Hand-over after the visit to the phone-app start-up

They need a small wheeled robot for indoor use that carries an Android phone and is driven from it. Their software works on the bench, but no user has had a robot yet. They want ten a year and the first ones soon, so long-lead tooling is out.

**The phone**
- It measures 103 x 54.5 x 13 mm and weighs 100 g. The rear camera's window is 10.5 mm square, centred 23 mm from mid-length towards the top end.
- The camera must look ahead, unobstructed. The phone must stay put when the robot stops, and lift out by hand.
- Commands come over a Bluetooth serial link. If the link drops, the robot must stop by itself.

**Where it runs**
- Smooth indoor floors and 1-in-12 ramps, at 0.15 m/s or better.
- With the phone aboard, it must pass through a gap 130 mm wide and under furniture 130 mm off the floor.
- It must turn round inside a 220 mm circle, to get out from among chair legs.

**Use**
- 1.25 hours on a charge, and charging without dismantling.
- Under 350 g without the phone, since units will be posted.
- People will lean on it: allow 100 N on the middle of the body.
- A user must be able to cut all power by hand, without tools.
- Their developers want to connect one extra sensor and one extra actuator later.

**Cost and making**
- Aim for 90 euros in materials and bought parts, without the phone.
- The maker is a small prototype workshop. There is no money for moulds, and one person builds each robot with hand tools.

**Design reasoning**

**What the brief asks of the structure**

With the phone the robot weighs about 0.37 kg. Speeding up at 1 m/s² on a 1-in-12 ramp takes 0.37 x (0.81 + 1.0) = 0.67 N at the floor. The hand's 100 N is the far larger load, and it sizes the decks.

**Turning among chair legs**

1. *Two driven wheels in front and one castor behind.* Car-type steering with a 70 mm wheelbase and 35° of lock turns its rear axle's middle on a 100 mm radius, so its outer side already exceeds the 110 mm allowed. Opposite wheel speeds turn this layout about the middle of its axle. The castor swivels 70 mm behind the axle. Its wheels reach about 97 mm from the turning centre, so the robot needs a 195 mm circle.

2. *A bought 30 mm twin-wheel castor.* Its wheels pass 5 mm behind the lower deck as they swing. Its body hangs 1.5 mm above the floor, which suits smooth floors but not rugs.

**Driving from a pulse**

3. *Two continuous-rotation servos, 40 x 20 x 36 mm.* Each brings motor, gears, output bush and driver in one case. Separate gearmotors would add brackets and a driver board to buy and fit.
   - Needed per wheel on the ramp: 0.67 N x 19 mm / 2 = 0.006 N m. Available: 0.05 N m rated and 0.15 N m at stall.
   - On 38 mm tyres, 110 rpm gives 0.22 m/s.
   - The wheel has no outer bearing. Its middle stands 12.7 mm beyond the servo's collar, so the output bush takes all of its load.

4. *The servos lie on their sides, bottom to bottom.* Stood on end, each case would rise 30 mm above the axle instead of 10, and with the same decks above, the robot would be at least 134 mm high. Lying down, they leave 8 mm under their ties. The width comes to 117 mm over the wheel screws.

**Two decks, because the castor is taller than the servos**

5. *A lower deck on the servos and a main deck 20 mm above it.* A single deck on the servos would have its underside at 29 mm, but the castor is 40 mm tall. The castor hangs from the main deck on 10 mm spacers, and the battery lies between the decks.

6. *The main deck is 104 x 73 x 3 mm acrylic.* With the castor trailing, 100 N at mid-deck puts 100 x 33.5 / 79 = 42 N on it and 29 N on each drive wheel. At the rear spacers the deck bends under 42 N x 45 mm = 1.9 N m. Less three holes its section is 62.8 x 3² / 6 = 94 mm³, so it sees 20 MPa. At the holes' edges it sees about twice that. Acrylic breaks at about 70. A palm would meet the phone, radio and Nano before the deck, so a guard that carries it has to be added.

7. *The lower deck is 55.9 x 76.2 x 1.6 mm phenolic laminate.* Two cable ties hold each servo, with no brackets. The wheel pushes up 14.6 mm outboard of the case's bearing edge, so the inner tie takes 29 x 14.6 / 25.4 = 17 N of its 80 N. The deck itself is the tight spot. Bending alone, it would see about 75 MPa at its middle row of holes. The main deck shares that load through the spacers, but by an amount I can't claim without a test. Paper-based laminate breaks at about 80, so before release that share must be worked out, or the deck cut from FR4.

**Keeping the phone in**

8. *Landscape, screen to the rear.* Upright, the phone would top out at 162 mm. On its long edge it reaches 114 mm.

9. *Two sprung acrylic cradles, 64 mm apart.* A moulded tray would load its tool onto ten robots a year. Each cradle is a 12.5 x 3 mm strip bent into a U. The phone's back lies on the front leg, and the rear leg presses near half height.
   - The rear leg is formed 2° tighter than it sits, which gives an estimated 3.5 N. Two cradles with two faces each, at a friction of 0.3, hold 4 N against the phone's 1 N. Creep may halve that.
   - The phone sits 5 mm left of centre. Centred, its camera window would lie 2.5 mm behind a leg; now it clears the leg by 2.5 mm. Nothing yet keeps it from being set down off that place, so the cradles need a side stop.
   - The legs are not handles. At the tip, 11 N x 55 mm over 18.75 mm³ is already 32 MPa, so the robot is lifted by its deck.

**Power and control**

10. *A two-cell 7.4 V, 700 mAh lithium pack of 39 g.* Six rechargeable AA cells weigh about 160 g and would take the robot to 390 g. Using 80% of 5.2 Wh at 3.3 W gives 1.25 h. The pack is held between foam pads squeezed by 30%.

11. *A controller board with plug-in modules.* An Arduino Nano turns commands from an HC-06 radio into servo pulses, so it can also time out when the radio falls silent. The servos accept 6 V at most, so a 5 V, 2 A step-down module feeds them; both stalled draw 1.6 A. Spare headers take a third servo and an I2C sensor.

12. *The battery plug is the off switch.* It stands 7.6 mm beyond the board's left edge, where two fingers can pinch it.

**Making**

- Main deck and cradles: laser-cut from 3 mm acrylic. The cradles are then bent hot and drilled last, so that the hole stays round.
- Lower deck: drilled and routed.
- Controller board: etched FR4, soldered by hand.
- Deck, castor and board spacers: turned from 5 mm acetal.
- Bought: servos, wheels, castor, pack, foam, ties, modules, connectors and M3 fasteners.

**Assembly**

1. Screw the cradles to the main deck. Fit the two controller-board screws and the upper foam pad.
2. Build the castor with its four screws and tapped spacers, swivelling the fork rearward for the front two. Bolt it under the deck.
3. Put six M3 x 30 screws up through the lower deck and run the tapped spacers down on them. They now stand as studs.
4. Tie on the servos, stick down the lower pad and lay the battery on it.
5. Join the decks, then fit the wheels.
6. Solder the controller board and mount it. Plug in the modules, the servo leads, the power jumper and last the battery.
7. Push in the phone, pair it and trim both servos to a standstill.

The servo leads loop out in front. One climbs the left edge and the other comes over the rear edge. The battery lead also rises on the left. No cable crosses a moving joint or goes to the phone.

For service, the Nano is programmed out of its sockets. A battery change means taking off the right wheel, which is one screw.

**Check against the brief**

| Target | Verdict |
|---|---|
| Gap 130 mm wide | Met: 117 mm |
| 130 mm under furniture | Met: 114 mm |
| Turn in 220 mm | Met: about 195 mm |
| 0.15 m/s | Met: 0.22 m/s on the level; the ramp takes under a tenth of stall torque |
| Camera clear | Open: 2.5 mm, but only once a side stop places the phone |
| Phone held, lifts out | To be tested, also after creep |
| Stops if the link drops | To be tested: it rests on firmware |
| 1.25 h | To be tested: the 3.3 W is an estimate with no margin, and a higher draw needs a larger pack |
| Charging without dismantling | Met: the balance plug hangs free on the right |
| Under 350 g | Met: about 270 g |
| 100 N at mid-body | Open: the main deck sees about 40 MPa at its holes, but the guard is missing, and the lower deck and output bushes are unproven until load-tested |
| Power cut by hand | Met: pull the plug, while its contacts last |
| Extra sensor and actuator | Met: spare headers, but only 0.4 A is left for the actuator while both drives are stalled |
| 90 euros | Not costed, and the parts list must be priced before release; laser-cut sheet, tied-on servos and bought wheels and castor serve it |
| Ten a year, no moulds | Met: no piece needs its own mould |

Three more weak spots stay open. There is no switch or stop button, only the plug, whose tinned contacts are made for some tens of matings; the battery lead needs a switch. The centre of mass is estimated at 20 mm behind the axle and 50 mm up, so the nose dips at 9.81 x 20 / 50 = 3.9 m/s² of braking on the level, or 3.1 going down the ramp, and the firmware must ramp its commands. The power jumper stands too close to its neighbours for fingers, so it is only a service link unless it is moved.

design.py (build123d, millimetres) builds the pieces and their assembly, and ends with product, the parts list, where each made piece names the folder of its shop programs. Its other words: bodies: what moves as one, the first standing still; joins: how the copies of a body hold; joints: a tree, each at 0 in the pose drawn; rolls: how it runs on the floor; cables: drawn only; order: each copy with the way it comes from, and how far; show: about six seconds of the product at work; along: threaded on before the wire is fixed; in_place: wound, tied or threaded where it sits; yearly: how many are made in a year; spec: the ratings, loads, sizes and flows of such a product; drives: what moves each axis; tools: tool points with their payload. Part 1 of 2:

FILE: design.py
"""A phone-carrying rover with two servo-driven wheels and a castor.

x points forward and y to the left; the origin lies on the floor under the middle of the drive axle.
"""

import math

from build123d import *


UP = (Align.CENTER, Align.CENTER, Align.MIN)
DOWN = (Align.CENTER, Align.CENTER, Align.MAX)
SIDES = (-1, 1)  # right, left

# Fasteners: ISO 7045 screws, ISO 4032 nuts, ISO 4035 thin nuts, ISO 7089 washers
# All are run up to 0.1 N m, and the nuts are secured with a thread lock that is safe for plastics
M3, M3_PITCH, M3_HEAD_D, M3_HEAD_H = 3, 0.5, 5.6, 2.4
HEAD_CROWN = 0.57  # flat top of a pan head, as a share of its diameter
NUT_FLATS, NUT_H, THIN_NUT_H = 5.5, 2.4, 1.5
WASHER_D, WASHER_T = 7, 0.5
M3_CLOSE, M3_FREE = 3.2, 3.4  # clearance holes
LONG_SCREW, MEDIUM_SCREW, SHORT_SCREW = 30, 20, 8
WHEEL_SCREW = 20  # M3, as a 25T servo output is tapped

# Spacers
SPACER_D, SPACER_CHAMFER = 5, 0.2
DECK_SPACER_H, CASTOR_SPACER_H, BOARD_SPACER_H = 20, 10, 7
SPACER_THREAD = 6  # M3 in the foot of each deck and castor spacer, which keeps its screw in place as a stud

PITCH, BOARD_T, GRID_HOLE = 2.54, 1.6, 1
PIN, PIN_OUT, PIN_TAIL = 0.64, 6, 3
CONTACT = PIN - 0.03  # opening that grips a pin
SOCKET_W, SOCKET_H, SOCKET_DEEP, SOCKET_TAIL = 2.5, 8.5, 6.5, (0.25, 0.6)
PLUG_W, PLUG_H, JUMPER_H = 7.9, 14, 6.5  # JR servo plug and jumper
WIRE_ENTRY = 2  # how far a wire is drawn into its plug

# Tyre of the bought servo wheel; its middle plane is z = 0
TYRE_D, TYRE_W, TREAD_FLAT = 38, 15.5, 4.5
TYRE_SHOULDER_D, TYRE_SHOULDER_R = 35.6, 1.5
LUGS, LUG_H, LUG_SLANT = 18, 1, 35  # lugs a side
LUG_W, LUG_TIP, LUG_PAST = 3.8, 2, 0.2  # at the shoulder, at the middle, and past the middle
DIMPLE_D, DIMPLE_DEEP = 1.3, 0.6
TYRE_WALL, BEAD_W = 1.6, 2.5
BEAD_STRETCH = 1  # on the diameter; the beads then hold 0.15 N m, and the tread slips at 0.02

# Its moulded rim; z = 0 is the shoulder that the servo's spline stops on
RIM_D, RIM_FACE = 24, 16.4
RIM_BACK = RIM_FACE - TYRE_W
RIM_BAND_D = 25.6  # locates the tyre's beads
RIM_LIP_D, RIM_LIP_DEEP, RIM_WELL_D = 22, 1.2, 20.6
SPOKES, SPOKE_W, SPOKE_SUNK, SPOKE_T = 6, 3.8, 3.6, 2
WINDOW_D, WINDOW_R = 20, 0.3
BOSS_D, BOSS_TOP = 7.5, 14.6
HUB_D, HUB_DEEP, RIM_CHAMFER = 8.6, 3.5, 0.4
SPLINE_PLAY = 0.05

# Servo, standard size; z = 0 is the bottom of its case
SERVO_L, SERVO_W, SERVO_H, SERVO_CORNER = 40, 20, 36, 1
SERVO_MID = -10  # middle of the case from the output's axis
SERVO_SEAMS, SERVO_GAP = (4, 21), 0.2
EARS_L, EARS_W, EAR_Z, EAR_T = 54, 18.5, 25.4, 2.5
EAR_PITCH, EAR_HOLE, EAR_SLOT = (48, 10), 4.4, 2.6
COLLAR_D, COLLAR_H, GEAR_COVER_L, GEAR_COVER_W = 13, 1.5, 24, 15
SPLINE_D, SPLINE_ROOT, SPLINE_TEETH, SPLINE_H = 5.9, 5.3, 25, 4  # 25T standard servo spline, tapped M3
OUTPUT_DEEP, OUTPUT_THREAD = 5, 7
SPLINE_TOP = SERVO_H + COLLAR_H + SPLINE_H
RELIEF_L, RELIEF_Z, LEAD_D = 4.5, 4, 1.3
RELIEF = (3.7, 6.5)  # the lead's strain relief, in section
SEAM, CASE_SCREW_PITCH, CASE_SCREW_D = 0.3, (35, 15), 3.4
AXLE_Z = TYRE_D / 2

LOWER_COLUMNS, LOWER_ROWS = 22, 30  # in pitches
LOWER_Z = AXLE_Z + SERVO_W / 2
POST_X = 9.5 * PITCH  # screws and ties, from the middle of the servos
POSTS = [(s * POST_X, row * PITCH) for s in SIDES for row in (-8, 0, 8)]
DECK_POSTS = [(SERVO_MID + x, y) for x, y in POSTS]
TIE_YS = [row * PITCH for row in (-12, -4, 4, 12)]
TIE_HOLES = [(s * POST_X, y) for s in SIDES for y in TIE_YS]
TIE_W, TIE_T, TIE_ARCH, TIE_HEAD, TIE_HEAD_Z = 2.5, 1, 1.3, (3.6, 4.7, 5), 1.5

# Main deck
DECK_L, DECK_W, ACRYLIC_T, DECK_CORNER, DECK_X = 104, 73, 3, 3, -33.5
DECK_Z = LOWER_Z + BOARD_T + DECK_SPACER_H
DECK_TOP = DECK_Z + ACRYLIC_T
SPARE_D = 3
SPARE_HOLES = [(x, s * y) for x, y in ((2.5, 13), (-22.5, 13), (-81, 15.5)) for s in SIDES]

# Cradle strips; the origin is under the screw hole. A leg bears 11 N at its tip, so the robot is lifted by its deck.
# The phone's back lies on the front leg. The rear leg presses on its screen at half height, and flares above as a lead-in.
CRADLE_X, CRADLE_Y, CRADLE_W, CRADLE_CORNER = -8, 32, 12.5, 1
CRADLE_FLAT, CRADLE_R = 6, 4
CRADLE_LEAN = 2.5  # the front leg and the phone share one lean, which closes the slot from 14 to the phone's 13
CRADLE_FLARE, CRADLE_FLARE_R = 14, 12
CRADLE_FRONT, CRADLE_TIP = 49, 20  # straight lengths of the front leg and of the rear leg's tip
CRADLE_PRELOAD = 2  # degrees that the free rear leg stands further in: 0.9 mm, 3.5 N and 5 MPa
CRADLE_SCREWS = [(CRADLE_X, s * CRADLE_Y) for s in SIDES]

# Castor; the origin is on the floor under the swivel
CASTOR_X, CASTOR_TURN, CASTOR_TRAIL = -70, 165, 9
CASTOR_D, CASTOR_W, CASTOR_WHEEL_W, CASTOR_PLAY = 30, 27, 7.7, 0.3
CASTOR_BODY_W = CASTOR_W - 2 * (CASTOR_WHEEL_W + CASTOR_PLAY)
PLATE_L, PLATE_W, PLATE_T, PLATE_CORNER, PLATE_PITCH = 32, 27, 1.5, 3.5, (24, 19)
STEM_D, STEM_L, STEM_BEAD, CASTOR_AXLE_D, RUNNING_PLAY = 5, 15, 6, 4, 0.1
PLATE_TOP = DECK_Z - CASTOR_SPACER_H - WASHER_T
PLATE_Z = PLATE_TOP - PLATE_T
CASTOR_SCREWS = [(CASTOR_X + end * PLATE_PITCH[0] / 2, s * PLATE_PITCH[1] / 2) for end in SIDES for s in SIDES]

# Battery, between two foam pads. With the right wheel off, 7 N slides it out, 1.9 clear of the cradle's screw.
BATTERY_L, BATTERY_W, BATTERY_H, BATTERY_R, BATTERY_END_R = 51, 30, 13, 3, 2.5
BATTERY_AT = (-7, 2)
TAPE_L, TAPE_T, TAPE_RIBS, TAPE_PITCH, TAPE_RIB = 11, 0.2, 16, 1.5, (0.5, 0.1)
POWER_LEAD_D = 1.9  # AWG 22, the thickest that the plug's contacts take
PAD, PAD_T, CUSHION_T = (25, 16), 4, 6  # free sizes of the foam below and above
FOAM_LEFT = (DECK_SPACER_H - BATTERY_H) / (PAD_T + CUSHION_T)  # both are squeezed by 30%, and press with 6 N
BATTERY_Z = LOWER_Z + BOARD_T + FOAM_LEFT * PAD_T
BALANCE_AT, BALANCE_TURN = (-49, -48, 39.3), (20, -90, -12)
XH_PITCH, XH_L, XH_T, XH_END, XH_FLANGE = 2.5, 7.5, 4.1, 1.6, 1.6  # JST XHP plug
XH_FLANGE_T, XH_RIB, XH_RIB_IN, XH_WINDOW = 0.85, 0.8, 0.9, (1.2, 0.6, 3.5)  # its flange, keying ribs and latch windows

# Battery connector, 2510 series (KK 254 pattern). Its plug stands 7.6 beyond the board's edge, where two fingers pinch it
KK_W, KK_T, KK_L, KK_PIN_Z, KK_PIN_IN = 5.6, 4.8, 12.8, 3.1, 7.5  # plug, the pins' height, and how far they enter
KK_BEND, KK_BASE, KK_TONGUE = 1.8, 3.2, (3.6, 8, 0.7)  # socket: from the pins' tails to its base, the base, and the keying tongue
KK_RIB, KK_PLAY = 0.7, 0.1  # the plug's ribs, on both sides of that tongue

# Controller board; places are (column, row) of its grid, from the middle
BOARD_X, BOARD_COLUMNS, BOARD_ROWS = -62, 14, 28
BOARD_Z = DECK_TOP + WASHER_T + NUT_H + BOARD_SPACER_H
BOARD_TOP = BOARD_Z + BOARD_T
BOARD_HOLES = [(-2 * PITCH, s * 31) for s in SIDES]
BOARD_SCREWS = [(BOARD_X + x, y) for x, y in BOARD_HOLES]
SCREW_CLEAR = 4.7  # no pad lies nearer to a screw
NANO_AT, NANO_PINS, NANO_SPAN = (1, 1), 15, 6
NANO_SOCKETS = [(NANO_AT[0] + s * NANO_SPAN // 2, NANO_AT[1]) for s in SIDES]
RADIO_AT, RADIO_PINS = (6, 11.5), 4
SERVO_PORTS = [(-5, -10), (0, -10), (4, -10)]  # right, left, spare
JUMPER_AT, AUX_AT, SENSOR_AT = (-5, -5.5), (6, -10.5), (-4, 0.5)
INLET_AT = (2.5, 10)  # battery socket, on top at the left edge
REGULATOR_AT = (1, 1)  # its middle pin; it lies under the Nano
REGULATOR, REGULATOR_BEND, REGULATOR_PIN_Z = (11.5, 17.5, 8.5), 1.5, 2  # R-78 step-down module with angled pins
FUSE_CELLS = [(-1, 10), (0, 10)]  # left undrilled for the fuse
TANTALUM_CELLS = [(2, -2), (1, -2)]  # for the servo rail's capacitor
DIVIDER_CELLS = [(3, 13), (4, 13)]  # and for the divider's lower resistor
LINK_D, LINK_CORE, LINK_BEND = 1.1, 0.6, 0.5
LINKS = [
    ((-3, -3), (-3, 9)),  # 5 V to the radio and the sensor port
    ((-5, 2), (-5, -3)),  # battery to the jumper
    ((-6, -5), (-6, -1)),  # ground to the sensor port
    ((-6, -8), (-6, -11)),  # right servo's ground
    ((5, -5), (5, 12)),  # radio's output
    ((1, -8), (1, -11)),  # left servo's ground
    ((3, -1), (0, -8)),  # left servo's pulse
    ((3, 1), (-1, -8)),  # right servo's pulse
    ((0, 9), (4, 9)),  # 5 V over the battery's ground strip
]

# Arduino Nano and HC-06 radio; z = 0 is the top of their sockets
NANO_L, NANO_W, NANO_BAR = 43.2, 18, 2.5
NANO_TOP = NANO_BAR + BOARD_T
NANO_CHIP, NANO_CHIP_Y, NANO_BUTTON_Y, NANO_ICSP_Y = 7, 6, -3.5, -18.7
CHIP_LEAD, CHIP_LEADS, CHIP_PITCH = (0.35, 1, 0.6), 8, 0.8  # TQFP-32
USB, USB_Y, USB_SHELL = (7.7, 9.2, 3.9), 18.4, 0.4  # mini-B socket
BUTTON, BUTTON_CAP, LAMP, LAMP_PITCH, LAMP_Y = (6, 3.5, 1.6), (3, 1.5, 2.3), (1.2, 2, 0.7), (2.4, 4), -10.5
RADIO_W, RADIO_H, RADIO_T, RADIO_LIFT = 16, 32, 1.2, 2.5
RADIO_CARD, RADIO_CHIP, RADIO_CHIPS_DOWN = (0.8, 13, 27), (0.9, 8, 7), (12, 21)
RADIO_PADS, RADIO_PAD_PITCH, RADIO_PAD_D, RADIO_CRYSTAL = 13, 1.5, 0.8, (0.7, 2, 5)
SLEEVE_H, SLEEVE_T = 25, 0.3

# Phone; z = 0 is its screen, and its top end lies at -x
PHONE_L, PHONE_W, PHONE_T, PHONE_Y = 103, 54.5, 13, 5
PHONE_BULGE, PHONE_CORNER, PHONE_FRONT_R, PHONE_BACK_R = 2.5, 9, 1.8, 4.5
BEZEL_T, BAND_SIDE, BAND_END = 2.2, 7.5, 10.3
PORT_Z, PORT_DEEP, USB_AT, KEY_AT, JACK_AT = 6.2, 8, 15, 3.5, -12
MICRO_USB, USB_TONGUE, KEY = (8, 3.4), (5, 0.6), (4.4, 5.4)
JACK_D, JACK_MOUTH_D, JACK_MOUTH_DEEP = 4.6, 8, 2.4
CAMERA_AT, CAMERA, LENS_D = -23, 10.5, 8
GLASS, GLASS_AT, EARPIECE, EARPIECE_AT = (85, 45), 3, (12, 1.5), -44.5


def grid(column, row):
    return column * PITCH, row * PITCH


def pin_row(count):
    return GridLocations(PITCH, PITCH, 1, count)


def lower_deck_grid():
    """The small holes of the lower deck; those beside a screw or tie are left out."""
    columns = [k + 0.5 for k in range(1 - LOWER_COLUMNS // 2, LOWER_COLUMNS // 2 - 1)]
    places = [grid(column, row) for row in range(1 - LOWER_ROWS // 2, LOWER_ROWS // 2) for column in columns]
    return [p for p in places if all(math.dist(p, hole) > 1.2 * PITCH for hole in POSTS + TIE_HOLES)]


def controller_cells():
    """The drilled cells of the controller board."""
    cells = [(column, row) for row in range(1 - BOARD_ROWS // 2, BOARD_ROWS // 2) for column in range(1 - BOARD_COLUMNS // 2, BOARD_COLUMNS // 2)]
    return [c for c in cells if c not in FUSE_CELLS + TANTALUM_CELLS + DIVIDER_CELLS and all(math.dist(grid(*c), hole) > SCREW_CLEAR for hole in BOARD_HOLES)]


def deck_screws():
    """The screw holes of the main deck, in the robot's frame."""
    return DECK_POSTS + CRADLE_SCREWS + CASTOR_SCREWS + BOARD_SCREWS


def spline_outline(play=0):
    step = math.pi / SPLINE_TEETH
    radii = ((SPLINE_D + play) / 2, SPLINE_ROOT / 2)
    return [(radii[k % 2] * math.cos(k * step), radii[k % 2] * math.sin(k * step)) for k in range(2 * SPLINE_TEETH)]


# ---- Made pieces


def make_main_deck():
    with BuildPart() as deck:
        with BuildSketch():
            RectangleRounded(DECK_L, DECK_W, DECK_CORNER)
            with Locations(*[(x - DECK_X, y) for x, y in deck_screws()]):
                Circle(M3_FREE / 2, mode=Mode.SUBTRACT)
            with Locations(*[(x - DECK_X, y) for x, y in SPARE_HOLES]):
                Circle(SPARE_D / 2, mode=Mode.SUBTRACT)
        extrude(amount=ACRYLIC_T)
    return deck.part


def cradle_waist():
    """The straight length of the rear leg below its flare, at which the slot has closed to the phone's thickness."""
    lean, bow = math.radians(CRADLE_LEAN), CRADLE_FLARE_R + ACRYLIC_T
    return ((CRADLE_FLAT + CRADLE_R + bow) * math.cos(lean) + CRADLE_R - bow - PHONE_T) / math.sin(lean)


def make_cradle():
    """As it sits with the phone in it."""
    with BuildPart() as cradle:
        with BuildSketch(Plane.XZ):
            with BuildLine():
                base = Line((-CRADLE_FLAT / 2, ACRYLIC_T / 2), (CRADLE_FLAT / 2, ACRYLIC_T / 2))
                front = JernArc(base @ 1, (1, 0), CRADLE_R + ACRYLIC_T / 2, 90 + CRADLE_LEAN)
                PolarLine(front @ 1, CRADLE_FRONT, 90 + CRADLE_LEAN)
                rear = JernArc(base @ 0, (-1, 0), CRADLE_R + ACRYLIC_T / 2, -90)
                waist = PolarLine(rear @ 1, cradle_waist(), 90)
                flare = JernArc(waist @ 1, (0, 1), CRADLE_FLARE_R + ACRYLIC_T / 2, CRADLE_FLARE)
                PolarLine(flare @ 1, CRADLE_TIP, 90 + CRADLE_FLARE)
            trace(line_width=ACRYLIC_T)
        extrude(amount=CRADLE_W / 2, both=True)
        corners = cradle.edges().filter_by(GeomType.LINE).filter_by(lambda edge: math.isclose(edge.length, ACRYLIC_T))
        fillet(corners.sort_by(Axis.Z)[-4:], CRADLE_CORNER)
        Cylinder(M3_FREE / 2, ACRYLIC_T, align=UP, mode=Mode.SUBTRACT)
    return cradle.part


def make_lower_deck():
    with BuildPart() as deck:
        Box(*grid(LOWER_COLUMNS, LOWER_ROWS), BOARD_T, align=UP)
        with Locations(*POSTS, *TIE_HOLES):
            Hole(M3_CLOSE / 2)
        with Locations(*lower_deck_grid()):
            Hole(GRID_HOLE / 2)
    return deck.part


def make_controller_board():
    with BuildPart() as board:
        Box(*grid(BOARD_COLUMNS, BOARD_ROWS), BOARD_T, align=UP)
        with Locations(*BOARD_HOLES):
            Hole(M3_CLOSE / 2)
        with Locations(*[grid(*cell) for cell in controller_cells()]):
            Hole(GRID_HOLE / 2)
    return board.part


def spacer(height, thread=0):
    with BuildPart() as sleeve:
        Cylinder(SPACER_D / 2, height, align=UP)
        chamfer(sleeve.edges().filter_by(GeomType.CIRCLE).group_by(Axis.Z)[-1], SPACER_CHAMFER)
        Hole(M3 / 2)
        with Locations((0, 0, thread)):
            Cylinder(M3_CLOSE / 2, height - thread, align=UP, mode=Mode.SUBTRACT)
    return sleeve.part


def make_deck_spacer():
    return spacer(DECK_SPACER_H, SPACER_THREAD)


def make_castor_spacer():
    return spacer(CASTOR_SPACER_H, SPACER_THREAD)


def make_board_spacer():
    return spacer(BOARD_SPACER_H)


# ---- Bought: servo wheel


def rim_profile():
    """The outside as (radius, z), from the hub's end to the outer face."""
    hub, seat, band, c = HUB_D / 2, RIM_D / 2, RIM_BAND_D / 2, RIM_CHAMFER
    inner, outer, ramp = RIM_BACK + BEAD_W, RIM_FACE - BEAD_W, band - seat
    return [
        (hub - c, -HUB_DEEP), (hub, c - HUB_DEEP), (hub, RIM_BACK), (seat - c, RIM_BACK), (seat, RIM_BACK + c),
        (seat, inner), (band, inner + ramp), (band, outer - ramp), (seat, outer), (seat, RIM_FACE - c), (seat - c, RIM_FACE),
    ]


def rim_window():
    """The window between the spokes at 0 and 60 degrees."""
    with BuildSketch() as window:
        Circle(WINDOW_D / 2)
        for angle, side in ((0, Align.MIN), (360 / SPOKES, Align.MAX)):
            with Locations(Rot(0, 0, angle) * Pos(0, SPOKE_W / 2 if side == Align.MIN else -SPOKE_W / 2)):
                Rectangle(2 * RIM_D, RIM_D, align=(Align.CENTER, side), mode=Mode.INTERSECT)
        fillet(window.vertices(), WINDOW_R)
    return window.sketch


def make_rim():
    spoke_top = RIM_FACE - SPOKE_SUNK
    with BuildPart() as rim:
        with BuildSketch(Plane.XZ):
            Polygon((0, -HUB_DEEP), *rim_profile(), (0, RIM_FACE), align=None)
        revolve(axis=Axis.Z)
        with Locations((0, 0, RIM_FACE)):
            Cylinder(RIM_LIP_D / 2, RIM_LIP_DEEP, align=DOWN, mode=Mode.SUBTRACT)
            Cylinder(RIM_WELL_D / 2, SPOKE_SUNK, align=DOWN, mode=Mode.SUBTRACT)
        with Locations((0, 0, spoke_top)):
            Cylinder(BOSS_D / 2, BOSS_TOP - spoke_top, align=UP)
        with BuildSketch(Plane.XY.offset(RIM_BACK)):  # the hollow behind the spokes
            Circle(RIM_WELL_D / 2)
            Circle(HUB_D / 2, mode=Mode.SUBTRACT)
        extrude(amount=spoke_top - SPOKE_T - RIM_BACK, mode=Mode.SUBTRACT)
        with BuildSketch(Plane.XY.offset(spoke_top)):
            with PolarLocations(0, SPOKES):
                add(rim_window())
        extrude(amount=-SPOKE_T, mode=Mode.SUBTRACT)
        with BuildSketch():  # socket for the 25T servo spline
            Polygon(*spline_outline(SPLINE_PLAY), align=None)
            Circle(SPLINE_ROOT / 2 + SPLINE_PLAY / 2)
        extrude(amount=-HUB_DEEP, mode=Mode.SUBTRACT)
        with Locations((0, 0, -HUB_DEEP)):
            Cone(SPLINE_ROOT / 2 + RIM_CHAMFER, SPLINE_ROOT / 2, RIM_CHAMFER, align=UP, mode=Mode.SUBTRACT)
        Hole(M3_CLOSE / 2)
    return rim.part


def tyre_body(crown, shoulder, width, corner, blend=fillet):
    """A solid ring's outside: a crowned tread between two flat walls."""
    with BuildPart() as body:
        with BuildSketch(Plane.XZ) as section:
            with BuildLine():
                Polyline((shoulder, -width / 2), (0, -width / 2), (0, width / 2), (shoulder, width / 2))
                Line((crown, -TREAD_FLAT / 2), (crown, TREAD_FLAT / 2))
                for s in SIDES:
                    TangentArc((crown, s * TREAD_FLAT / 2), (shoulder, s * width / 2), tangent=(0, s))
            make_face()
            blend(section.vertices().group_by(Axis.X)[1], corner)
        revolve(axis=Axis.Z)
    return body.part


def tyre_hollow():
    """The air room and the bore of the beads."""
    deep = LUG_H + TYRE_WALL
    with BuildPart() as hollow:
        add(tyre_body(TYRE_D / 2 - deep, TYRE_SHOULDER_D / 2 - deep + 0.5, TYRE_W - 2 * BEAD_W, TYRE_SHOULDER_R))
        Cylinder((RIM_D - BEAD_STRETCH) / 2, TYRE_W)
    return hollow.part


def tyre_tread():
    """The tyre without its hollow: chevron lugs, the two sides half a pitch apart."""
    run = TYRE_W / 4 * math.tan(math.radians(LUG_SLANT))
    outline = [(-run - LUG_TIP / 2, -LUG_PAST), (-run + LUG_TIP / 2, -LUG_PAST), (run + LUG_W / 2, TYRE_W / 2), (run - LUG_W / 2, TYRE_W / 2)]
    lugs = [(Plane.YZ.rotated((0, 0, (k + 0.5) * 180 / LUGS)), SIDES[k % 2]) for k in range(2 * LUGS)]
    with BuildPart() as tread:
        for plane, side in lugs:
            with BuildSketch(plane.offset(RIM_BAND_D / 2 + TYRE_WALL)):
                Polygon(*[(u, side * v) for u, v in outline][::side], align=None)
        extrude(amount=TYRE_D / 4)
        add(tyre_body(TYRE_D / 2, TYRE_SHOULDER_D / 2, TYRE_W - LUG_H, LUG_H / 2, chamfer), mode=Mode.INTERSECT)
        add(tyre_body(TYRE_D / 2 - LUG_H, TYRE_SHOULDER_D / 2 - LUG_H, TYRE_W, TYRE_SHOULDER_R))
        with Locations(*[plane.location * Pos(0, side * TYRE_W / 4, TYRE_D / 2 - DIMPLE_DEEP) for plane, side in lugs]):
            Cylinder(DIMPLE_D / 2, LUG_H, align=UP, mode=Mode.SUBTRACT)
    return tread.part


def make_tyre():
    with BuildPart() as tyre:
        add(tyre_tread())
        add(tyre_hollow(), mode=Mode.SUBTRACT)
    return tyre.part


# ---- Bought: fasteners


def pan_screw(d, length, head_d, head_h):
    with BuildPart() as screw:
        with BuildSketch(Plane.XZ):
            with BuildLine():
                rim, crown = (head_d / 2, 0.4 * head_h), (HEAD_CROWN * head_d / 2, head_h)
                Polyline(crown, (0, head_h), (0, -length), (0.38 * d, -length), (d / 2, 0.12 * d - length), (d / 2, 0), (head_d / 2, 0), rim)
                TangentArc(rim, crown, tangent=(0, 1))
            make_face()
        revolve(axis=Axis.Z)
        with Locations((0, 0, head_h)):  # cross recess
            Box(0.5 * head_d, 0.22 * d, 0.6 * head_h, align=DOWN, mode=Mode.SUBTRACT)
            Box(0.22 * d, 0.5 * head_d, 0.6 * head_h, align=DOWN, mode=Mode.SUBTRACT)
    return screw.part


def make_long_screw():
    return pan_screw(M3, LONG_SCREW, M3_HEAD_D, M3_HEAD_H)


def make_medium_screw():
    return pan_screw(M3, MEDIUM_SCREW, M3_HEAD_D, M3_HEAD_H)


def make_short_screw():
    return pan_screw(M3, SHORT_SCREW, M3_HEAD_D, M3_HEAD_H)


def make_wheel_screw():
    return pan_screw(M3, WHEEL_SCREW, M3_HEAD_D, M3_HEAD_H)


def hex_nut(height):
    flat, corner, bevel = NUT_FLATS / 2, NUT_FLATS / 2 + 0.5, 0.35
    with BuildPart() as nut:
        with BuildSketch(Plane.XZ):
            Polygon((M3 / 2, 0), (flat, 0), (corner, bevel), (corner, height - bevel), (flat, height), (M3 / 2, height), align=None)
        revolve(axis=Axis.Z)
        with BuildSketch():
            RegularPolygon(flat + 0.01, 6, major_radius=False)
        extrude(amount=height, mode=Mode.INTERSECT)
    return nut.part


def make_nut():
    return hex_nut(NUT_H)


def make_thin_nut():
    return hex_nut(THIN_NUT_H)


def make_washer():
    with BuildPart() as washer:
        Cylinder(WASHER_D / 2, WASHER_T, align=UP)
        Hole(M3_CLOSE / 2)
    return washer.part


def make_cable_tie():
    """Drawn tight round a servo and through the lower deck; the origin is the middle of the servo's section."""
    hole = POST_X - math.sqrt(M3_CLOSE**2 - TIE_W**2) / 2
    side, top = SERVO_W / 2, SERVO_W / 2 + BOARD_T
    slant = math.atan2(hole - SERVO_L / 2, SERVO_W)
    with BuildSketch() as loop:
        with BuildLine():
            Polyline((-hole, top), (-hole, side), (-SERVO_L / 2, -side), (SERVO_L / 2, -side), (hole, side), (hole, top))
            ThreePointArc((hole, top), (0, top + TIE_ARCH), (-hole, top))
        make_face()
    with BuildPart() as tie:
        with BuildSketch(Plane.XZ):
            add(loop.sketch)
            offset(amount=TIE_T)
            add(loop.sketch, mode=Mode.SUBTRACT)
        extrude(amount=TIE_W / 2, both=True)
        with Locations(Location((SERVO_L / 2 + (side + TIE_HEAD_Z) * math.tan(slant), 0, TIE_HEAD_Z), (0, math.degrees(slant), 0))):
            Box(*TIE_HEAD, align=(Align.MIN, Align.CENTER, Align.CENTER))
            with Locations((TIE_HEAD[0], 0, 0)):
                Box(2 * TIE_T, TIE_W + 0.6, 2 * TIE_T, mode=Mode.SUBTRACT)
                Box(2 * TIE_T, TIE_W, TIE_T)  # the tail, cut short
    return tie.part


# ---- Bought: servo


def make_servo_case():
    with BuildPart() as case:
        with BuildSketch():
            with Locations((SERVO_MID, 0)):
                RectangleRounded(SERVO_L, SERVO_W, SERVO_CORNER)
        extrude(amount=SERVO_H)
        chamfer(case.faces().sort_by(Axis.Z)[-1].edges(), SERVO_CORNER / 2)
        for z in SERVO_SEAMS:  # bottom cover, middle case and gear cover
            with BuildSketch(Plane.XY.offset(z)):
                with Locations((SERVO_MID, 0)):
                    Rectangle(SERVO_L, SERVO_W)
                    RectangleRounded(SERVO_L - 2 * SEAM, SERVO_W - 2 * SEAM, SERVO_CORNER, mode=Mode.SUBTRACT)
            extrude(amount=SEAM, mode=Mode.SUBTRACT)
        with BuildSketch(Plane.XY.offset(EAR_Z)):
            with Locations((SERVO_MID, 0)):
                RectangleRounded(EARS_L, EARS_W, SERVO_CORNER)
                with GridLocations(*EAR_PITCH, 2, 2):
                    Circle(EAR_HOLE / 2, mode=Mode.SUBTRACT)
                with GridLocations(EARS_L, EAR_PITCH[1], 2, 2):
                    Rectangle(EARS_L - EAR_PITCH[0], EAR_SLOT, mode=Mode.SUBTRACT)
        extrude(amount=EAR_T)
        with Locations((0, 0, SERVO_H)):
            Cylinder(COLLAR_D / 2, COLLAR_H, align=UP)
        with BuildSketch(Plane.XY.offset(SERVO_H)):
            with Locations((SERVO_MID, 0)):
                RectangleRounded(GEAR_COVER_L, GEAR_COVER_W, GEAR_COVER_W / 3)
        extrude(amount=COLLAR_H / 2)
        with Locations((0, 0, SERVO_H + COLLAR_H)):  # the output's bush
            Cylinder((SPLINE_D + RUNNING_PLAY) / 2, OUTPUT_DEEP, align=DOWN, mode=Mode.SUBTRACT)
        with Locations((SERVO_MID, 0, 0)):  # wells of the four case screws
            with GridLocations(*CASE_SCREW_PITCH, 2, 2):
                Cylinder(CASE_SCREW_D / 2, SERVO_CORNER, align=UP, mode=Mode.SUBTRACT)
        with Locations(Location((SERVO_MID + SERVO_L / 2 + RELIEF_L, 0, RELIEF_Z), (0, 90, 0))):
            Box(*RELIEF, RELIEF_L + SEAM, align=DOWN)
            Box(LEAD_D + 0.2, 3 * LEAD_D + 0.2, WIRE_ENTRY, align=DOWN, mode=Mode.SUBTRACT)
    return case.part


def make_servo_output():
    with BuildPart() as output:
        with Locations((0, 0, SERVO_H + COLLAR_H)):
            Cylinder(SPLINE_D / 2, OUTPUT_DEEP, align=DOWN)
        with BuildSketch(Plane.XY.offset(SPLINE_TOP)):
            Polygon(*spline_outline(), align=None)
        extrude(amount=-SPLINE_H)
        with Locations((0, 0, SPLINE_TOP)):
            Cylinder(M3 / 2, OUTPUT_THREAD, align=DOWN, mode=Mode.SUBTRACT)
    return output.part


# ---- Bought: castor


def castor_stem(play=0):
    with BuildPart() as stem:
        with Locations((0, 0, PLATE_Z)):
            Cylinder((STEM_D + play) / 2, STEM_L + play, align=DOWN)
        with Locations((0, 0, PLATE_Z - STEM_L + 2)):  # the bead that keeps the body on
            Cylinder((STEM_BEAD + play) / 2, 1.5 + play)
    return stem.part


def make_castor_plate():
    with BuildPart() as plate:
        with BuildSketch(Plane.XY.offset(PLATE_Z)):
            RectangleRounded(PLATE_L, PLATE_W, PLATE_CORNER)
            with GridLocations(*PLATE_PITCH, 2, 2):
                Circle(M3_FREE / 2, mode=Mode.SUBTRACT)
        extrude(amount=PLATE_T)
        with Locations((0, 0, PLATE_TOP)):  # the stem's riveted end
            Cone(STEM_BEAD / 2 + 0.5, STEM_D / 2, 1, align=UP)
        add(castor_stem())
    return plate.part


def make_castor_body():
    axle = (-CASTOR_TRAIL, CASTOR_D / 2)
    with BuildPart() as body:
        with BuildSketch(Plane.XZ):
            with Locations(axle):
                Circle(CASTOR_D / 2 - 1.5)
            Polygon((0, axle[1]), (0, PLATE_Z - 4), (-CASTOR_BODY_W / 2, PLATE_Z - 4), (axle[0] - CASTOR_D / 3, axle[1] + CASTOR_D * 0.3), align=None)
        extrude(amount=CASTOR_BODY_W / 2 - 0.5, both=True)
        with Locations((0, 0, PLATE_Z)):
            Cylinder(CASTOR_BODY_W / 2, PLATE_Z - CASTOR_D / 3, align=DOWN)
        with Locations(Location((axle[0], 0, axle[1]), (90, 0, 0))):
            Cylinder(CASTOR_AXLE_D, CASTOR_BODY_W + CASTOR_PLAY)
            Hole((CASTOR_AXLE_D + RUNNING_PLAY) / 2)
        add(castor_stem(RUNNING_PLAY), mode=Mode.SUBTRACT)
    return body.part


def make_castor_wheel():
    """z = 0 is its inner face."""
    with BuildPart() as wheel:
        Cylinder(CASTOR_D / 2, CASTOR_WHEEL_W, align=UP)
        fillet(wheel.faces().sort_by(Axis.Z)[-1].edges(), 1.2)
        with Locations((0, 0, CASTOR_WHEEL_W)):
            Cylinder(CASTOR_D / 2 - 2.2, 0.3, align=DOWN, mode=Mode.SUBTRACT)
        with BuildSketch():
            Circle(CASTOR_D / 2 - 2)
            Circle(CASTOR_AXLE_D, mode=Mode.SUBTRACT)
            Circle(CASTOR_AXLE_D / 2)
        extrude(amount=CASTOR_WHEEL_W - 2, mode=Mode.SUBTRACT)
    return wheel.part


def make_castor_axle():
    with BuildPart() as axle:
        Cylinder(CASTOR_AXLE_D / 2, CASTOR_W - 4)
    return axle.part


# ---- Bought: battery


def make_battery():
    with BuildPart() as pack:
        Box(BATTERY_W, BATTERY_L, BATTERY_H, align=UP)
        fillet(pack.edges().filter_by(Axis.Y), BATTERY_R)
        fillet(pack.faces().sort_by(Axis.Y)[-1].edges(), BATTERY_END_R)  # this end leads in between the pads
    return pack.part


def make_battery_tape():
    with BuildPart() as tape:
        with BuildSketch(Plane.XZ.offset(BATTERY_L / 2 + TAPE_T)):
            with Locations((0, BATTERY_H / 2)):
                RectangleRounded(BATTERY_W + 2 * TAPE_T, BATTERY_H + 2 * TAPE_T, BATTERY_R + TAPE_T)
        extrude(amount=-TAPE_L)
        with Locations((0, -BATTERY_L / 2 - TAPE_T - TAPE_RIB[1], 0)):  # its glass cords run over the end and the top
            with GridLocations(TAPE_PITCH, 1, TAPE_RIBS, 1):
                Box(TAPE_RIB[0], TAPE_L + TAPE_RIB[1], BATTERY_H + TAPE_T + TAPE_RIB[1], align=(Align.CENTER, Align.MIN, Align.MIN))
        add(make_battery(), mode=Mode.SUBTRACT)
    return tape.part


def make_battery_pad():
    with BuildPart() as pad:
        Box(*PAD, PAD_T, align=UP)
    return pad.part


def make_battery_cushion():
    with BuildPart() as cushion:
        Box(*PAD, CUSHION_T, align=DOWN)
    return cushion.part


def make_balance_plug():
    """JST XHP-3; the wires enter at z = 0 and it mates toward +z."""
    width = 2 * XH_PITCH + 2 * XH_END
    with BuildPart() as plug:
        Box(width, XH_T, XH_L, align=UP)
        chamfer(plug.faces().sort_by(Axis.Z)[-1].edges(), 0.3)
        with Locations((0, XH_FLANGE / 2, 0)):  # finger flange
            Box(width + XH_FLANGE, XH_T + XH_FLANGE, XH_FLANGE_T, align=UP)
        with Locations((0, XH_T / 2, 0)):  # keying ribs
            with GridLocations(width - 2 * XH_RIB_IN, 1, 2, 1):
                Box(XH_RIB, 1.4, XH_L - 1.5, align=UP)
        with GridLocations(XH_PITCH, 1, 3, 1):
            Box(LEAD_D + 0.6, LEAD_D + 1, WIRE_ENTRY, align=UP, mode=Mode.SUBTRACT)
            with Locations((0, 0, XH_L)):
                Box(1, 1, 4, align=DOWN, mode=Mode.SUBTRACT)
            with Locations((0, -XH_T / 2, XH_L - 1)):  # latch windows
                Box(*XH_WINDOW, align=DOWN, mode=Mode.SUBTRACT)
    return plug.part


def angled_pins(count, height, reach):
    """Pins in a row along x, which rise through the board at z = 0 and turn toward +y."""
    with BuildPart() as pins:
        with GridLocations(PITCH, 1, count, 1):
            with Locations((0, 0, -PIN_TAIL)):
                Box(PIN, PIN, PIN_TAIL + height + PIN / 2, align=UP)
            with Locations((0, 0, height)):
                Box(PIN, reach, PIN, align=(Align.CENTER, Align.MIN, Align.CENTER))
    return pins.part


def make_battery_socket():
    """Angled 2510 header; z = 0 is the face on the board, and the pins look toward +y."""
    with BuildPart() as socket:
        add(angled_pins(2, KK_PIN_Z, KK_BEND + KK_BASE + KK_PIN_IN))
        with Locations((0, KK_BEND + KK_BASE / 2, 0)):
            Box(2 * PITCH, KK_BASE, KK_PIN_Z + KK_T / 2, align=UP)
        with Locations((0, KK_BEND + KK_BASE, 0)):
            Box(*KK_TONGUE, align=(Align.CENTER, Align.MIN, Align.MIN))
    return socket.part


def make_battery_plug():
    """2510 plug; it meets its socket at y = 0, the pins lie at z = 0, and the wires leave toward +y."""
    along = (Align.CENTER, Align.MIN, Align.CENTER)
    with BuildPart() as plug:
        Box(KK_W, KK_L, KK_T, align=along)
        chamfer(plug.faces().sort_by(Axis.Y)[0].edges().sort_by(Axis.Z)[1:], 0.3)
        with Locations((0, 0, -KK_T / 2)):  # keying ribs
            with GridLocations(KK_W - KK_RIB, 1, 2, 1):
                Box(KK_RIB, KK_TONGUE[1], KK_TONGUE[2] - KK_PLAY, align=(Align.CENTER, Align.MIN, Align.MAX))
        with GridLocations(PITCH, 1, 2, 1):
            Box(CONTACT, KK_PIN_IN + 0.5, CONTACT, align=along, mode=Mode.SUBTRACT)
            with Locations((0, KK_L - WIRE_ENTRY, 0)):
                Box(POWER_LEAD_D + KK_PLAY, WIRE_ENTRY, POWER_LEAD_D + 0.6, align=along, mode=Mode.SUBTRACT)
    return plug.part


# ---- Bought: connectors and modules on the controller board


def header_pins(count):
    with BuildPart() as pins:
        with Locations((0, 0, -PIN_TAIL)):
            with pin_row(count):
                Box(PIN, PIN, PIN_TAIL + PITCH + PIN_OUT, align=UP)
    return pins.part


def header_bar(count):
    with BuildPart() as bar:
        with BuildSketch():
            Rectangle(PITCH, count * PITCH)
            with GridLocations(PITCH, PITCH, 2, count + 1):  # where the strip snaps
                Rectangle(PITCH / 4, PITCH / 4, rotation=45, mode=Mode.SUBTRACT)
            with pin_row(count):
                Rectangle(CONTACT, CONTACT, mode=Mode.SUBTRACT)
        extrude(amount=PITCH)
    return bar.part


def socket_strip(count):
    with BuildPart() as strip:
        Box(SOCKET_W, count * PITCH, SOCKET_H, align=UP)
        with Locations((0, 0, SOCKET_H)):
            with pin_row(count):
                Box(CONTACT, CONTACT, SOCKET_DEEP, align=DOWN, mode=Mode.SUBTRACT)
                Cone(PIN / 2, PIN * 1.3, 0.5, align=DOWN, mode=Mode.SUBTRACT)
        with pin_row(count):
            Box(*SOCKET_TAIL, PIN_TAIL, align=DOWN)
    return strip.part


def make_short_header_bar():
    return header_bar(2)


def make_short_header_pins():
    return header_pins(2)


def make_servo_header_bar():
    return header_bar(3)


def make_servo_header_pins():
    return header_pins(3)


def make_sensor_header_bar():
    return header_bar(4)


def make_sensor_header_pins():
    return header_pins(4)


def make_nano_socket():
    return socket_strip(NANO_PINS)


def make_radio_socket():
    return socket_strip(RADIO_PINS)


def make_servo_regulator():
    """Potted in a plastic case, which lies on the board; its pins are input, ground and output from the rear."""
    with BuildPart() as module:
        add(angled_pins(3, REGULATOR_PIN_Z, REGULATOR_BEND))
        with Locations((0, REGULATOR_BEND, 0)):
            Box(*REGULATOR, align=(Align.CENTER, Align.MIN, Align.MIN))
    return module.part


def make_servo_plug():
    with BuildPart() as plug:
        Box(PITCH, PLUG_W, PLUG_H, align=UP)
        chamfer(plug.edges().filter_by(Axis.Z).group_by(Axis.X)[-1], 0.4)  # polarity bevels
        with pin_row(3):
            Box(CONTACT, CONTACT, PIN_OUT + 0.5, align=UP, mode=Mode.SUBTRACT)
            with Locations((0, 0, PLUG_H)):
                Box(LEAD_D + 0.4, LEAD_D + 0.4, WIRE_ENTRY, align=DOWN, mode=Mode.SUBTRACT)
            with Locations((PITCH / 2, 0, PLUG_H * 0.4)):  # latch windows
                Box(0.6, 1.3, 3, mode=Mode.SUBTRACT)
    return plug.part


def make_power_jumper():
    with BuildPart() as jumper:
        Box(PITCH, 2 * PITCH, JUMPER_H, align=UP)
        chamfer(jumper.faces().sort_by(Axis.Z)[-1].edges(), 0.3)
        with pin_row(2):
            Box(CONTACT, CONTACT, PIN_OUT + 0.1, align=UP, mode=Mode.SUBTRACT)
    return jumper.part


def link_ends():
    return [(Vector(*grid(*a), LINK_D / 2), Vector(*grid(*b), LINK_D / 2)) for a, b in LINKS]


def make_wire_links():
    down = Vector(0, 0, -PIN_TAIL)
    with BuildPart() as links:
        for start, end in link_ends():
            with BuildLine():
                FilletPolyline(start + down, start, end, end + down, radius=LINK_BEND)
            with BuildSketch(Plane(start + down)):
                Circle(LINK_CORE / 2)
            sweep()
    return links.part


def make_link_sleeves():
    with BuildPart() as sleeves:
        for start, end in link_ends():
            with BuildSketch(Plane((start + end) / 2, z_dir=end - start)):
                Circle(LINK_D / 2)
                Circle(LINK_CORE / 2, mode=Mode.SUBTRACT)
            extrude(amount=(end - start).length / 2 - LINK_BEND, both=True)
    return sleeves.part


def make_nano_metal():
    with BuildPart() as metal:
        with Locations((0, 0, -PIN_OUT)):
            with GridLocations(NANO_SPAN * PITCH, PITCH, 2, NANO_PINS):
                Box(PIN, PIN, PIN_OUT + NANO_TOP + 1.2, align=UP)
        with Locations((0, 0, NANO_TOP)):
            with GridLocations(NANO_SPAN * PITCH, PITCH, 2, NANO_PINS):  # solder joints
                Cone(0.9, 0.5, 0.6, align=UP)
            with Locations((0, NANO_ICSP_Y)):
                with GridLocations(PITCH, PITCH, 3, 2):
                    Box(PIN, PIN, PITCH + PIN_OUT, align=UP)
            with Locations((0, NANO_CHIP_Y)):  # the controller's leads
                with PolarLocations((NANO_CHIP + CHIP_LEAD[1]) / 2, 4, start_angle=45):
                    with GridLocations(1, CHIP_PITCH, 1, CHIP_LEADS):
                        Box(*CHIP_LEAD, rotation=(0, 0, 90), align=UP)
            with Locations((0, USB_Y)):
                Box(*USB, align=UP)
                with Locations((0, 1, USB[2] / 2)):
                    Box(USB[0] - 2 * USB_SHELL, USB[1], USB[2] - 2 * USB_SHELL, mode=Mode.SUBTRACT)
            with Locations((0, NANO_BUTTON_Y)):  # reset button
                Box(*BUTTON, align=UP)
                Box(*BUTTON_CAP, align=UP)
            with Locations((0, LAMP_Y)):  # lamps and their resistors
                with GridLocations(*LAMP_PITCH, 4, 2):
                    Box(*LAMP, align=UP)
    return metal.part


def make_nano_board():
    with BuildPart() as board:
        with BuildSketch(Plane.XY.offset(NANO_BAR)):
            Rectangle(NANO_W, NANO_L)
            with GridLocations(NANO_SPAN * PITCH, PITCH, 2, NANO_PINS):
                Rectangle(PIN, PIN, mode=Mode.SUBTRACT)
            with GridLocations(NANO_SPAN * PITCH, (NANO_PINS + 1) * PITCH, 2, 2):
                Circle(0.7, mode=Mode.SUBTRACT)
        extrude(amount=BOARD_T)
    return board.part


def make_nano_chips():
    with BuildPart() as chips:
        with GridLocations(NANO_SPAN * PITCH, 1, 2, 1):
            Box(PITCH, NANO_PINS * PITCH, NANO_BAR, align=UP)
        with Locations((0, NANO_CHIP_Y, NANO_TOP)):
            Box(NANO_CHIP, NANO_CHIP, 1.2, rotation=(0, 0, 45), align=UP)
        with Locations((0, NANO_ICSP_Y, NANO_TOP)):
            Box(3 * PITCH, 2 * PITCH, PITCH, align=UP)
        with Locations((0, NANO_CHIP_Y, NANO_BAR), (0, 2 * NANO_BUTTON_Y, NANO_BAR)):  # serial bridge and regulator
            Box(4, 9, 1.6, align=DOWN)
        add(make_nano_metal(), mode=Mode.SUBTRACT)
    return chips.part


def make_radio_pins():
    with BuildPart() as pins:
        with Locations((0, 0, -PIN_OUT)):
            with pin_row(RADIO_PINS):
                Box(PIN, PIN, PIN_OUT + RADIO_LIFT + 2, align=UP)
    return pins.part


def make_radio_board():
    with BuildPart() as board:
        with Locations((PIN / 2 + RADIO_T / 2, 0, RADIO_LIFT)):
            Box(RADIO_T, RADIO_W, RADIO_H, align=UP)
        Box(PITCH, RADIO_PINS * PITCH, RADIO_LIFT, align=UP)
        add(make_radio_pins(), mode=Mode.SUBTRACT)
    return board.part


def make_radio_card():
    top, face = RADIO_LIFT + RADIO_H, PIN / 2 - RADIO_CARD[0]
    with BuildPart() as card:
        with Locations((PIN / 2 - RADIO_CARD[0] / 2, 0, top)):
            Box(*RADIO_CARD, align=DOWN)
        with Locations(*[(face, 0, top - down) for down in RADIO_CHIPS_DOWN]):  # radio chip and memory
            Box(*RADIO_CHIP, align=(Align.MAX, Align.CENTER, Align.CENTER))
        with Locations((face, (RADIO_CHIP[1] + RADIO_CRYSTAL[1]) / 2, top - RADIO_CHIPS_DOWN[0])):
            Box(*RADIO_CRYSTAL, align=(Align.MAX, Align.CENTER, Align.CENTER))
        with BuildSketch(Plane.YZ.offset(face)):  # half-holes of the solder pads down both edges
            with Locations((0, top - RADIO_CARD[2] + (RADIO_PADS + 1) * RADIO_PAD_PITCH / 2)):
                with GridLocations(RADIO_CARD[1], RADIO_PAD_PITCH, 2, RADIO_PADS):
                    Circle(RADIO_PAD_D / 2)
        extrude(amount=RADIO_CARD[0], mode=Mode.SUBTRACT)
    return card.part


def make_radio_sleeve():
    back, front = PIN / 2 - RADIO_CARD[0] - RADIO_CHIP[0], PIN / 2 + RADIO_T
    with BuildPart() as sleeve:
        with BuildSketch(Plane.XY.offset(RADIO_LIFT + 0.1)):
            with Locations(((back + front) / 2, 0)):
                RectangleRounded(front - back + 2 * SLEEVE_T, RADIO_W + 2 * SLEEVE_T, 2 * SLEEVE_T)
                Rectangle(front - back, RADIO_W, mode=Mode.SUBTRACT)
        extrude(amount=SLEEVE_H)
    return sleeve.part


# ---- Bought: phone


def phone_body():
    x, y = PHONE_L / 2 - PHONE_BULGE, PHONE_W / 2
    with BuildPart() as body:
        with BuildSketch() as outline:
            with BuildLine():
                for s in SIDES:
                    Line((-x, s * y), (x, s * y))
                    ThreePointArc((s * x, y), (s * PHONE_L / 2, 0), (s * x, -y))
            make_face()
            fillet(outline.vertices(), PHONE_CORNER)
        extrude(amount=PHONE_T)
        fillet(body.faces().sort_by(Axis.Z)[-1].edges(), PHONE_BACK_R)
        fillet(body.faces().sort_by(Axis.Z)[0].edges(), PHONE_FRONT_R)
    return body.part


def phone_band_room():
    """What lies between the bezel and the back cover, which wraps further round the long sides."""
    x = PHONE_L / 2 + 1
    with BuildPart() as room:
        with BuildSketch(Plane.XZ):
            rise = x - 2 * PHONE_CORNER
            with BuildLine():
                Polyline((-x, BAND_END), (-x, BEZEL_T), (x, BEZEL_T), (x, BAND_END))
                Line((-rise, BAND_SIDE), (rise, BAND_SIDE))
                for s in SIDES:
                    TangentArc((s * rise, BAND_SIDE), (s * x, BAND_END), tangent=(s, 0))
            make_face()
        extrude(amount=PHONE_W, both=True)
    return room.part


def make_phone_band():
    end = Plane.YZ.offset(-PHONE_L / 2 - 1)
    with BuildPart() as band:
        add(phone_body())
        add(phone_band_room(), mode=Mode.INTERSECT)
        with BuildSketch(end):  # micro-USB socket and 3.5 mm jack
            with Locations((USB_AT, PORT_Z)):
                SlotOverall(*MICRO_USB)
            with Locations((JACK_AT, PORT_Z)):
                Circle(JACK_D / 2)
        extrude(amount=PORT_DEEP, mode=Mode.SUBTRACT)
        with BuildSketch(end.offset(PORT_DEEP)):  # the socket's tongue
            with Locations((USB_AT, PORT_Z)):
                Rectangle(*USB_TONGUE)
        extrude(amount=PHONE_BULGE + 0.5 - PORT_DEEP)
        with Locations(end.location * Pos(JACK_AT, PORT_Z)):  # the jack's dished mouth
            Cone(JACK_MOUTH_D / 2, JACK_D / 2, JACK_MOUTH_DEEP, align=UP, mode=Mode.SUBTRACT)
        with BuildSketch(end):  # seam round the power key
            with Locations((KEY_AT, PORT_Z - 1)):
                RectangleRounded(*KEY, 1)
                RectangleRounded(KEY[0] - 2 * SEAM, KEY[1] - 2 * SEAM, 1 - SEAM, mode=Mode.SUBTRACT)
        extrude(amount=1.6, mode=Mode.SUBTRACT)
    return band.part


def make_phone_back():
    with BuildPart() as back:
        add(phone_body())
        split(bisect_by=Plane.XY.offset(BEZEL_T + 1), keep=Keep.TOP)
        add(phone_band_room(), mode=Mode.SUBTRACT)
        with BuildSketch(Plane.XY.offset(PHONE_T)):  # camera window
            with Locations((CAMERA_AT, 0)):
                RectangleRounded(CAMERA, CAMERA, 3)
                Circle(LENS_D / 2, mode=Mode.SUBTRACT)
                Circle(LENS_D / 2 - 0.8)
        extrude(amount=-0.5, mode=Mode.SUBTRACT)
    return back.part

def make_phone_screen():
    with BuildPart() as screen:
        add(phone_body())
        split(bisect_by=Plane.XY.offset(BEZEL_T), keep=Keep.BOTTOM)
        with BuildSketch():
            with Locations((GLASS_AT, 0)):  # seam round the glass
                RectangleRounded(*GLASS, 4)
                RectangleRounded(GLASS[0] - 2 * SEAM, GLASS[1] - 2 * SEAM, 4 - SEAM, mode=Mode.SUBTRACT)
            with Locations((EARPIECE_AT, 0)):
                SlotOverall(*EARPIECE, rotation=90)
        extrude(amount=SEAM, mode=Mode.SUBTRACT)
    return screen.part


# ---- Places


def at(places, z, flipped=False):
    return [Location((x, y, z), (180 * flipped, 0, 0)) for x, y in places]


def on_board(cell, z=0):
    x, y = grid(*cell)
    return Pos(BOARD_X + x, y, BOARD_TOP + z)


def phone_place():
    """The back lies against the cradle's front legs, and the long side stands on the screw heads."""
    lean = math.radians(CRADLE_LEAN)
    up, out = Vector(-math.sin(lean), 0, math.cos(lean)), Vector(math.cos(lean), 0, math.sin(lean))
    screen = Vector(CRADLE_X + CRADLE_FLAT / 2, PHONE_Y, DECK_TOP + ACRYLIC_T + CRADLE_R) + out * (CRADLE_R - PHONE_T)
    head = Vector(CRADLE_X - HEAD_CROWN * M3_HEAD_D / 2, PHONE_Y, DECK_TOP + ACRYLIC_T + M3_HEAD_H)
    return Plane(screen + up * ((head - screen).dot(up) + PHONE_W / 2), x_dir=(0, 1, 0), z_dir=out).location


SERVOS = [Plane((0, s * SERVO_GAP / 2, AXLE_Z), x_dir=(1, 0, 0), z_dir=(0, s, 0)).location for s in SIDES]
RIMS = [servo * Pos(0, 0, SPLINE_TOP) for servo in SERVOS]
TYRES = [Location((rim * Pos(0, 0, RIM_FACE - TYRE_W / 2)).position, (-90, 0, 0)) for rim in RIMS]  # both chevrons point the same way
SWIVEL = Location((CASTOR_X, 0, 0), (0, 0, CASTOR_TURN))
CASTOR_AXLE = SWIVEL * Location((-CASTOR_TRAIL, 0, CASTOR_D / 2), (90, 0, 0))
CASTOR_WHEELS = [CASTOR_AXLE * Rot(turn, 0, 0) * Pos(0, 0, CASTOR_W / 2 - CASTOR_WHEEL_W) for turn in (0, 180)]
INLET = on_board(INLET_AT)
BATTERY_PLUG = INLET * Pos(0, KK_BEND + KK_BASE, KK_PIN_Z)
BALANCE_PLUG = Pos(*BALANCE_AT) * Rot(0, 0, BALANCE_TURN[2]) * Rot(BALANCE_TURN[0], BALANCE_TURN[1], 0)
SERVO_PLUGS = [on_board(port, PITCH) for port in SERVO_PORTS[:2]]
NANO, RADIO, PHONE = on_board(NANO_AT, SOCKET_H), on_board(RADIO_AT, SOCKET_H), phone_place()
BATTERY = Pos(*BATTERY_AT, BATTERY_Z)

if __name__ == "__main__":
    washer, nut, medium_screw = make_washer(), make_nut(), make_medium_screw()
    tyre, rim, cradle, tie = make_tyre(), make_rim(), make_cradle(), make_cable_tie()
    assembly = Compound(children=[
        Pos(DECK_X, 0, DECK_Z) * make_main_deck(),  # Main deck-1
        Pos(SERVO_MID, 0, LOWER_Z) * make_lower_deck(),  # Lower deck-1
        Pos(BOARD_X, 0, BOARD_Z) * make_controller_board(),  # Controller board-1
        *[p * cradle for p in at(CRADLE_SCREWS, DECK_TOP)],  # Cradle
        *[p * make_deck_spacer() for p in at(DECK_POSTS, LOWER_Z + BOARD_T)],  # Deck spacer
        *[p * make_castor_spacer() for p in at(CASTOR_SCREWS, PLATE_TOP + WASHER_T)],  # Castor spacer
        *[p * make_board_spacer() for p in at(BOARD_SCREWS, BOARD_Z - BOARD_SPACER_H)],  # Board spacer
        *[p * rim for p in RIMS],  # Rim
        *[p * tyre for p in TYRES],  # Tyre
        *[p * make_servo_case() for p in SERVOS],  # Servo case
        *[p * make_servo_output() for p in SERVOS],  # Servo output
        *[p * Pos(0, 0, BOSS_TOP) * make_wheel_screw() for p in RIMS],  # Wheel screw
        *[Pos(SERVO_MID, y, AXLE_Z) * tie for y in TIE_YS],  # Cable tie
        *[p * make_long_screw() for p in at(DECK_POSTS, LOWER_Z, True)],  # Long screw
        *[p * medium_screw for p in at(CASTOR_SCREWS, PLATE_Z, True)],  # Medium screw
        *[p * medium_screw for p in at(BOARD_SCREWS, DECK_Z - WASHER_T, True)],  # Medium screw
        *[p * make_short_screw() for p in at(CRADLE_SCREWS, DECK_TOP + ACRYLIC_T)],  # Short screw
        *[p * washer for p in at(DECK_POSTS + CASTOR_SCREWS + BOARD_SCREWS, DECK_TOP)],  # Washer
        *[p * washer for p in at(BOARD_SCREWS, BOARD_TOP)],  # Washer
        *[p * washer for p in at(BOARD_SCREWS, DECK_Z, True)],  # Washer
        *[p * washer for p in at(CASTOR_SCREWS, PLATE_TOP)],  # Washer
        *[p * nut for p in at(DECK_POSTS + CASTOR_SCREWS + BOARD_SCREWS, DECK_TOP + WASHER_T)],  # Nut
        *[p * nut for p in at(BOARD_SCREWS, BOARD_TOP + WASHER_T)],  # Nut
        *[p * make_thin_nut() for p in at(CRADLE_SCREWS, DECK_Z, True)],  # Thin nut
        Pos(CASTOR_X, 0, 0) * make_castor_plate(),  # Castor plate-1
        SWIVEL * make_castor_body(),  # Castor body-1
        CASTOR_AXLE * make_castor_axle(),  # Castor axle-1
        *[p * make_castor_wheel() for p in CASTOR_WHEELS],  # Castor wheel
        BATTERY * make_battery(),  # Battery-1
        BATTERY * make_battery_tape(),  # Battery tape-1
        Pos(BATTERY_AT[0], 0, LOWER_Z + BOARD_T) * make_battery_pad(),  # Battery pad-1
        Pos(BATTERY_AT[0], 0, DECK_Z) * make_battery_cushion(),  # Battery cushion-1
        BALANCE_PLUG * make_balance_plug(),  # Balance plug-1
        BATTERY_PLUG * make_battery_plug(),  # Battery plug-1
        INLET * make_battery_socket(),  # Battery socket-1
        on_board(REGULATOR_AT) * make_servo_regulator(),  # Servo regulator-1
        on_board((0, 0)) * make_wire_links(),  # Wire links-1
        on_board((0, 0)) * make_link_sleeves(),  # Link sleeves-1
        *[on_board(c) * make_short_header_bar() for c in (JUMPER_AT, AUX_AT)],  # Short header bar
        *[on_board(c) * make_short_header_pins() for c in (JUMPER_AT, AUX_AT)],  # Short header pins
        *[on_board(c) * make_servo_header_bar() for c in SERVO_PORTS],  # Servo header bar
        *[on_board(c) * make_servo_header_pins() for c in SERVO_PORTS],  # Servo header pins
        on_board(SENSOR_AT) * make_sensor_header_bar(),  # Sensor header bar-1
        on_board(SENSOR_AT) * make_sensor_header_pins(),  # Sensor header pins-1
        *[on_board(c) * make_nano_socket() for c in NANO_SOCKETS],  # Nano socket
        on_board(RADIO_AT) * make_radio_socket(),  # Radio socket-1
        *[p * make_servo_plug() for p in SERVO_PLUGS],  # Servo plug
        on_board(JUMPER_AT, PITCH) * make_power_jumper(),  # Power jumper-1
        NANO * make_nano_board(),  # Nano board-1
        NANO * make_nano_chips(),  # Nano chips-1
        NANO * make_nano_metal(),  # Nano metal-1
        RADIO * make_radio_board(),  # Radio board-1
        RADIO * make_radio_card(),  # Radio card-1
        RADIO * make_radio_pins(),  # Radio pins-1
        RADIO * make_radio_sleeve(),  # Radio sleeve-1
        PHONE * make_phone_screen(),  # Phone screen-1
        PHONE * make_phone_band(),  # Phone band-1
        PHONE * make_phone_back(),  # Phone back-1
    ])


def copies(name, *numbers):
    return [f"{name}-{n}" for n in numbers]


def point(place, x=0, y=0, z=0):
    return (place * Pos(x, y, z)).position


def way(place, x=0, y=0, z=0):
    return point(place, x, y, z) - place.position


def harness(d, colours, start, route, end):
    """Wires side by side. start, end: (place, heading, across, pitch); route: (place, across) between them."""
    stations = [(Vector(start[0]), Vector(start[2]), start[3]), *[(Vector(p), Vector(a), d) for p, a in route], (Vector(end[0]), Vector(end[2]), end[3])]
    between = [((b[0] - a[0]).normalized() + (c[0] - b[0]).normalized()).normalized() for a, b, c in zip(stations, stations[1:], stations[2:])]
    wires = []
    for k, colour in enumerate(colours):
        through = []
        for (place, across, pitch), heading in zip(stations, [Vector(start[1]), *between, Vector(end[1])]):
            aside = (across - heading * across.dot(heading)).normalized() * pitch * (k - (len(colours) - 1) / 2)
            through.append(["frame", [round(v, 2) for v in place + aside], [round(v, 2) for v in heading]])
        wires.append({"d": d, "finish": f"{colour} plastic", "through": through})
    return wires


X, Y, Z, REARWARD = (1, 0, 0), (0, 1, 0), (0, 0, 1), (-1, 0, 0)
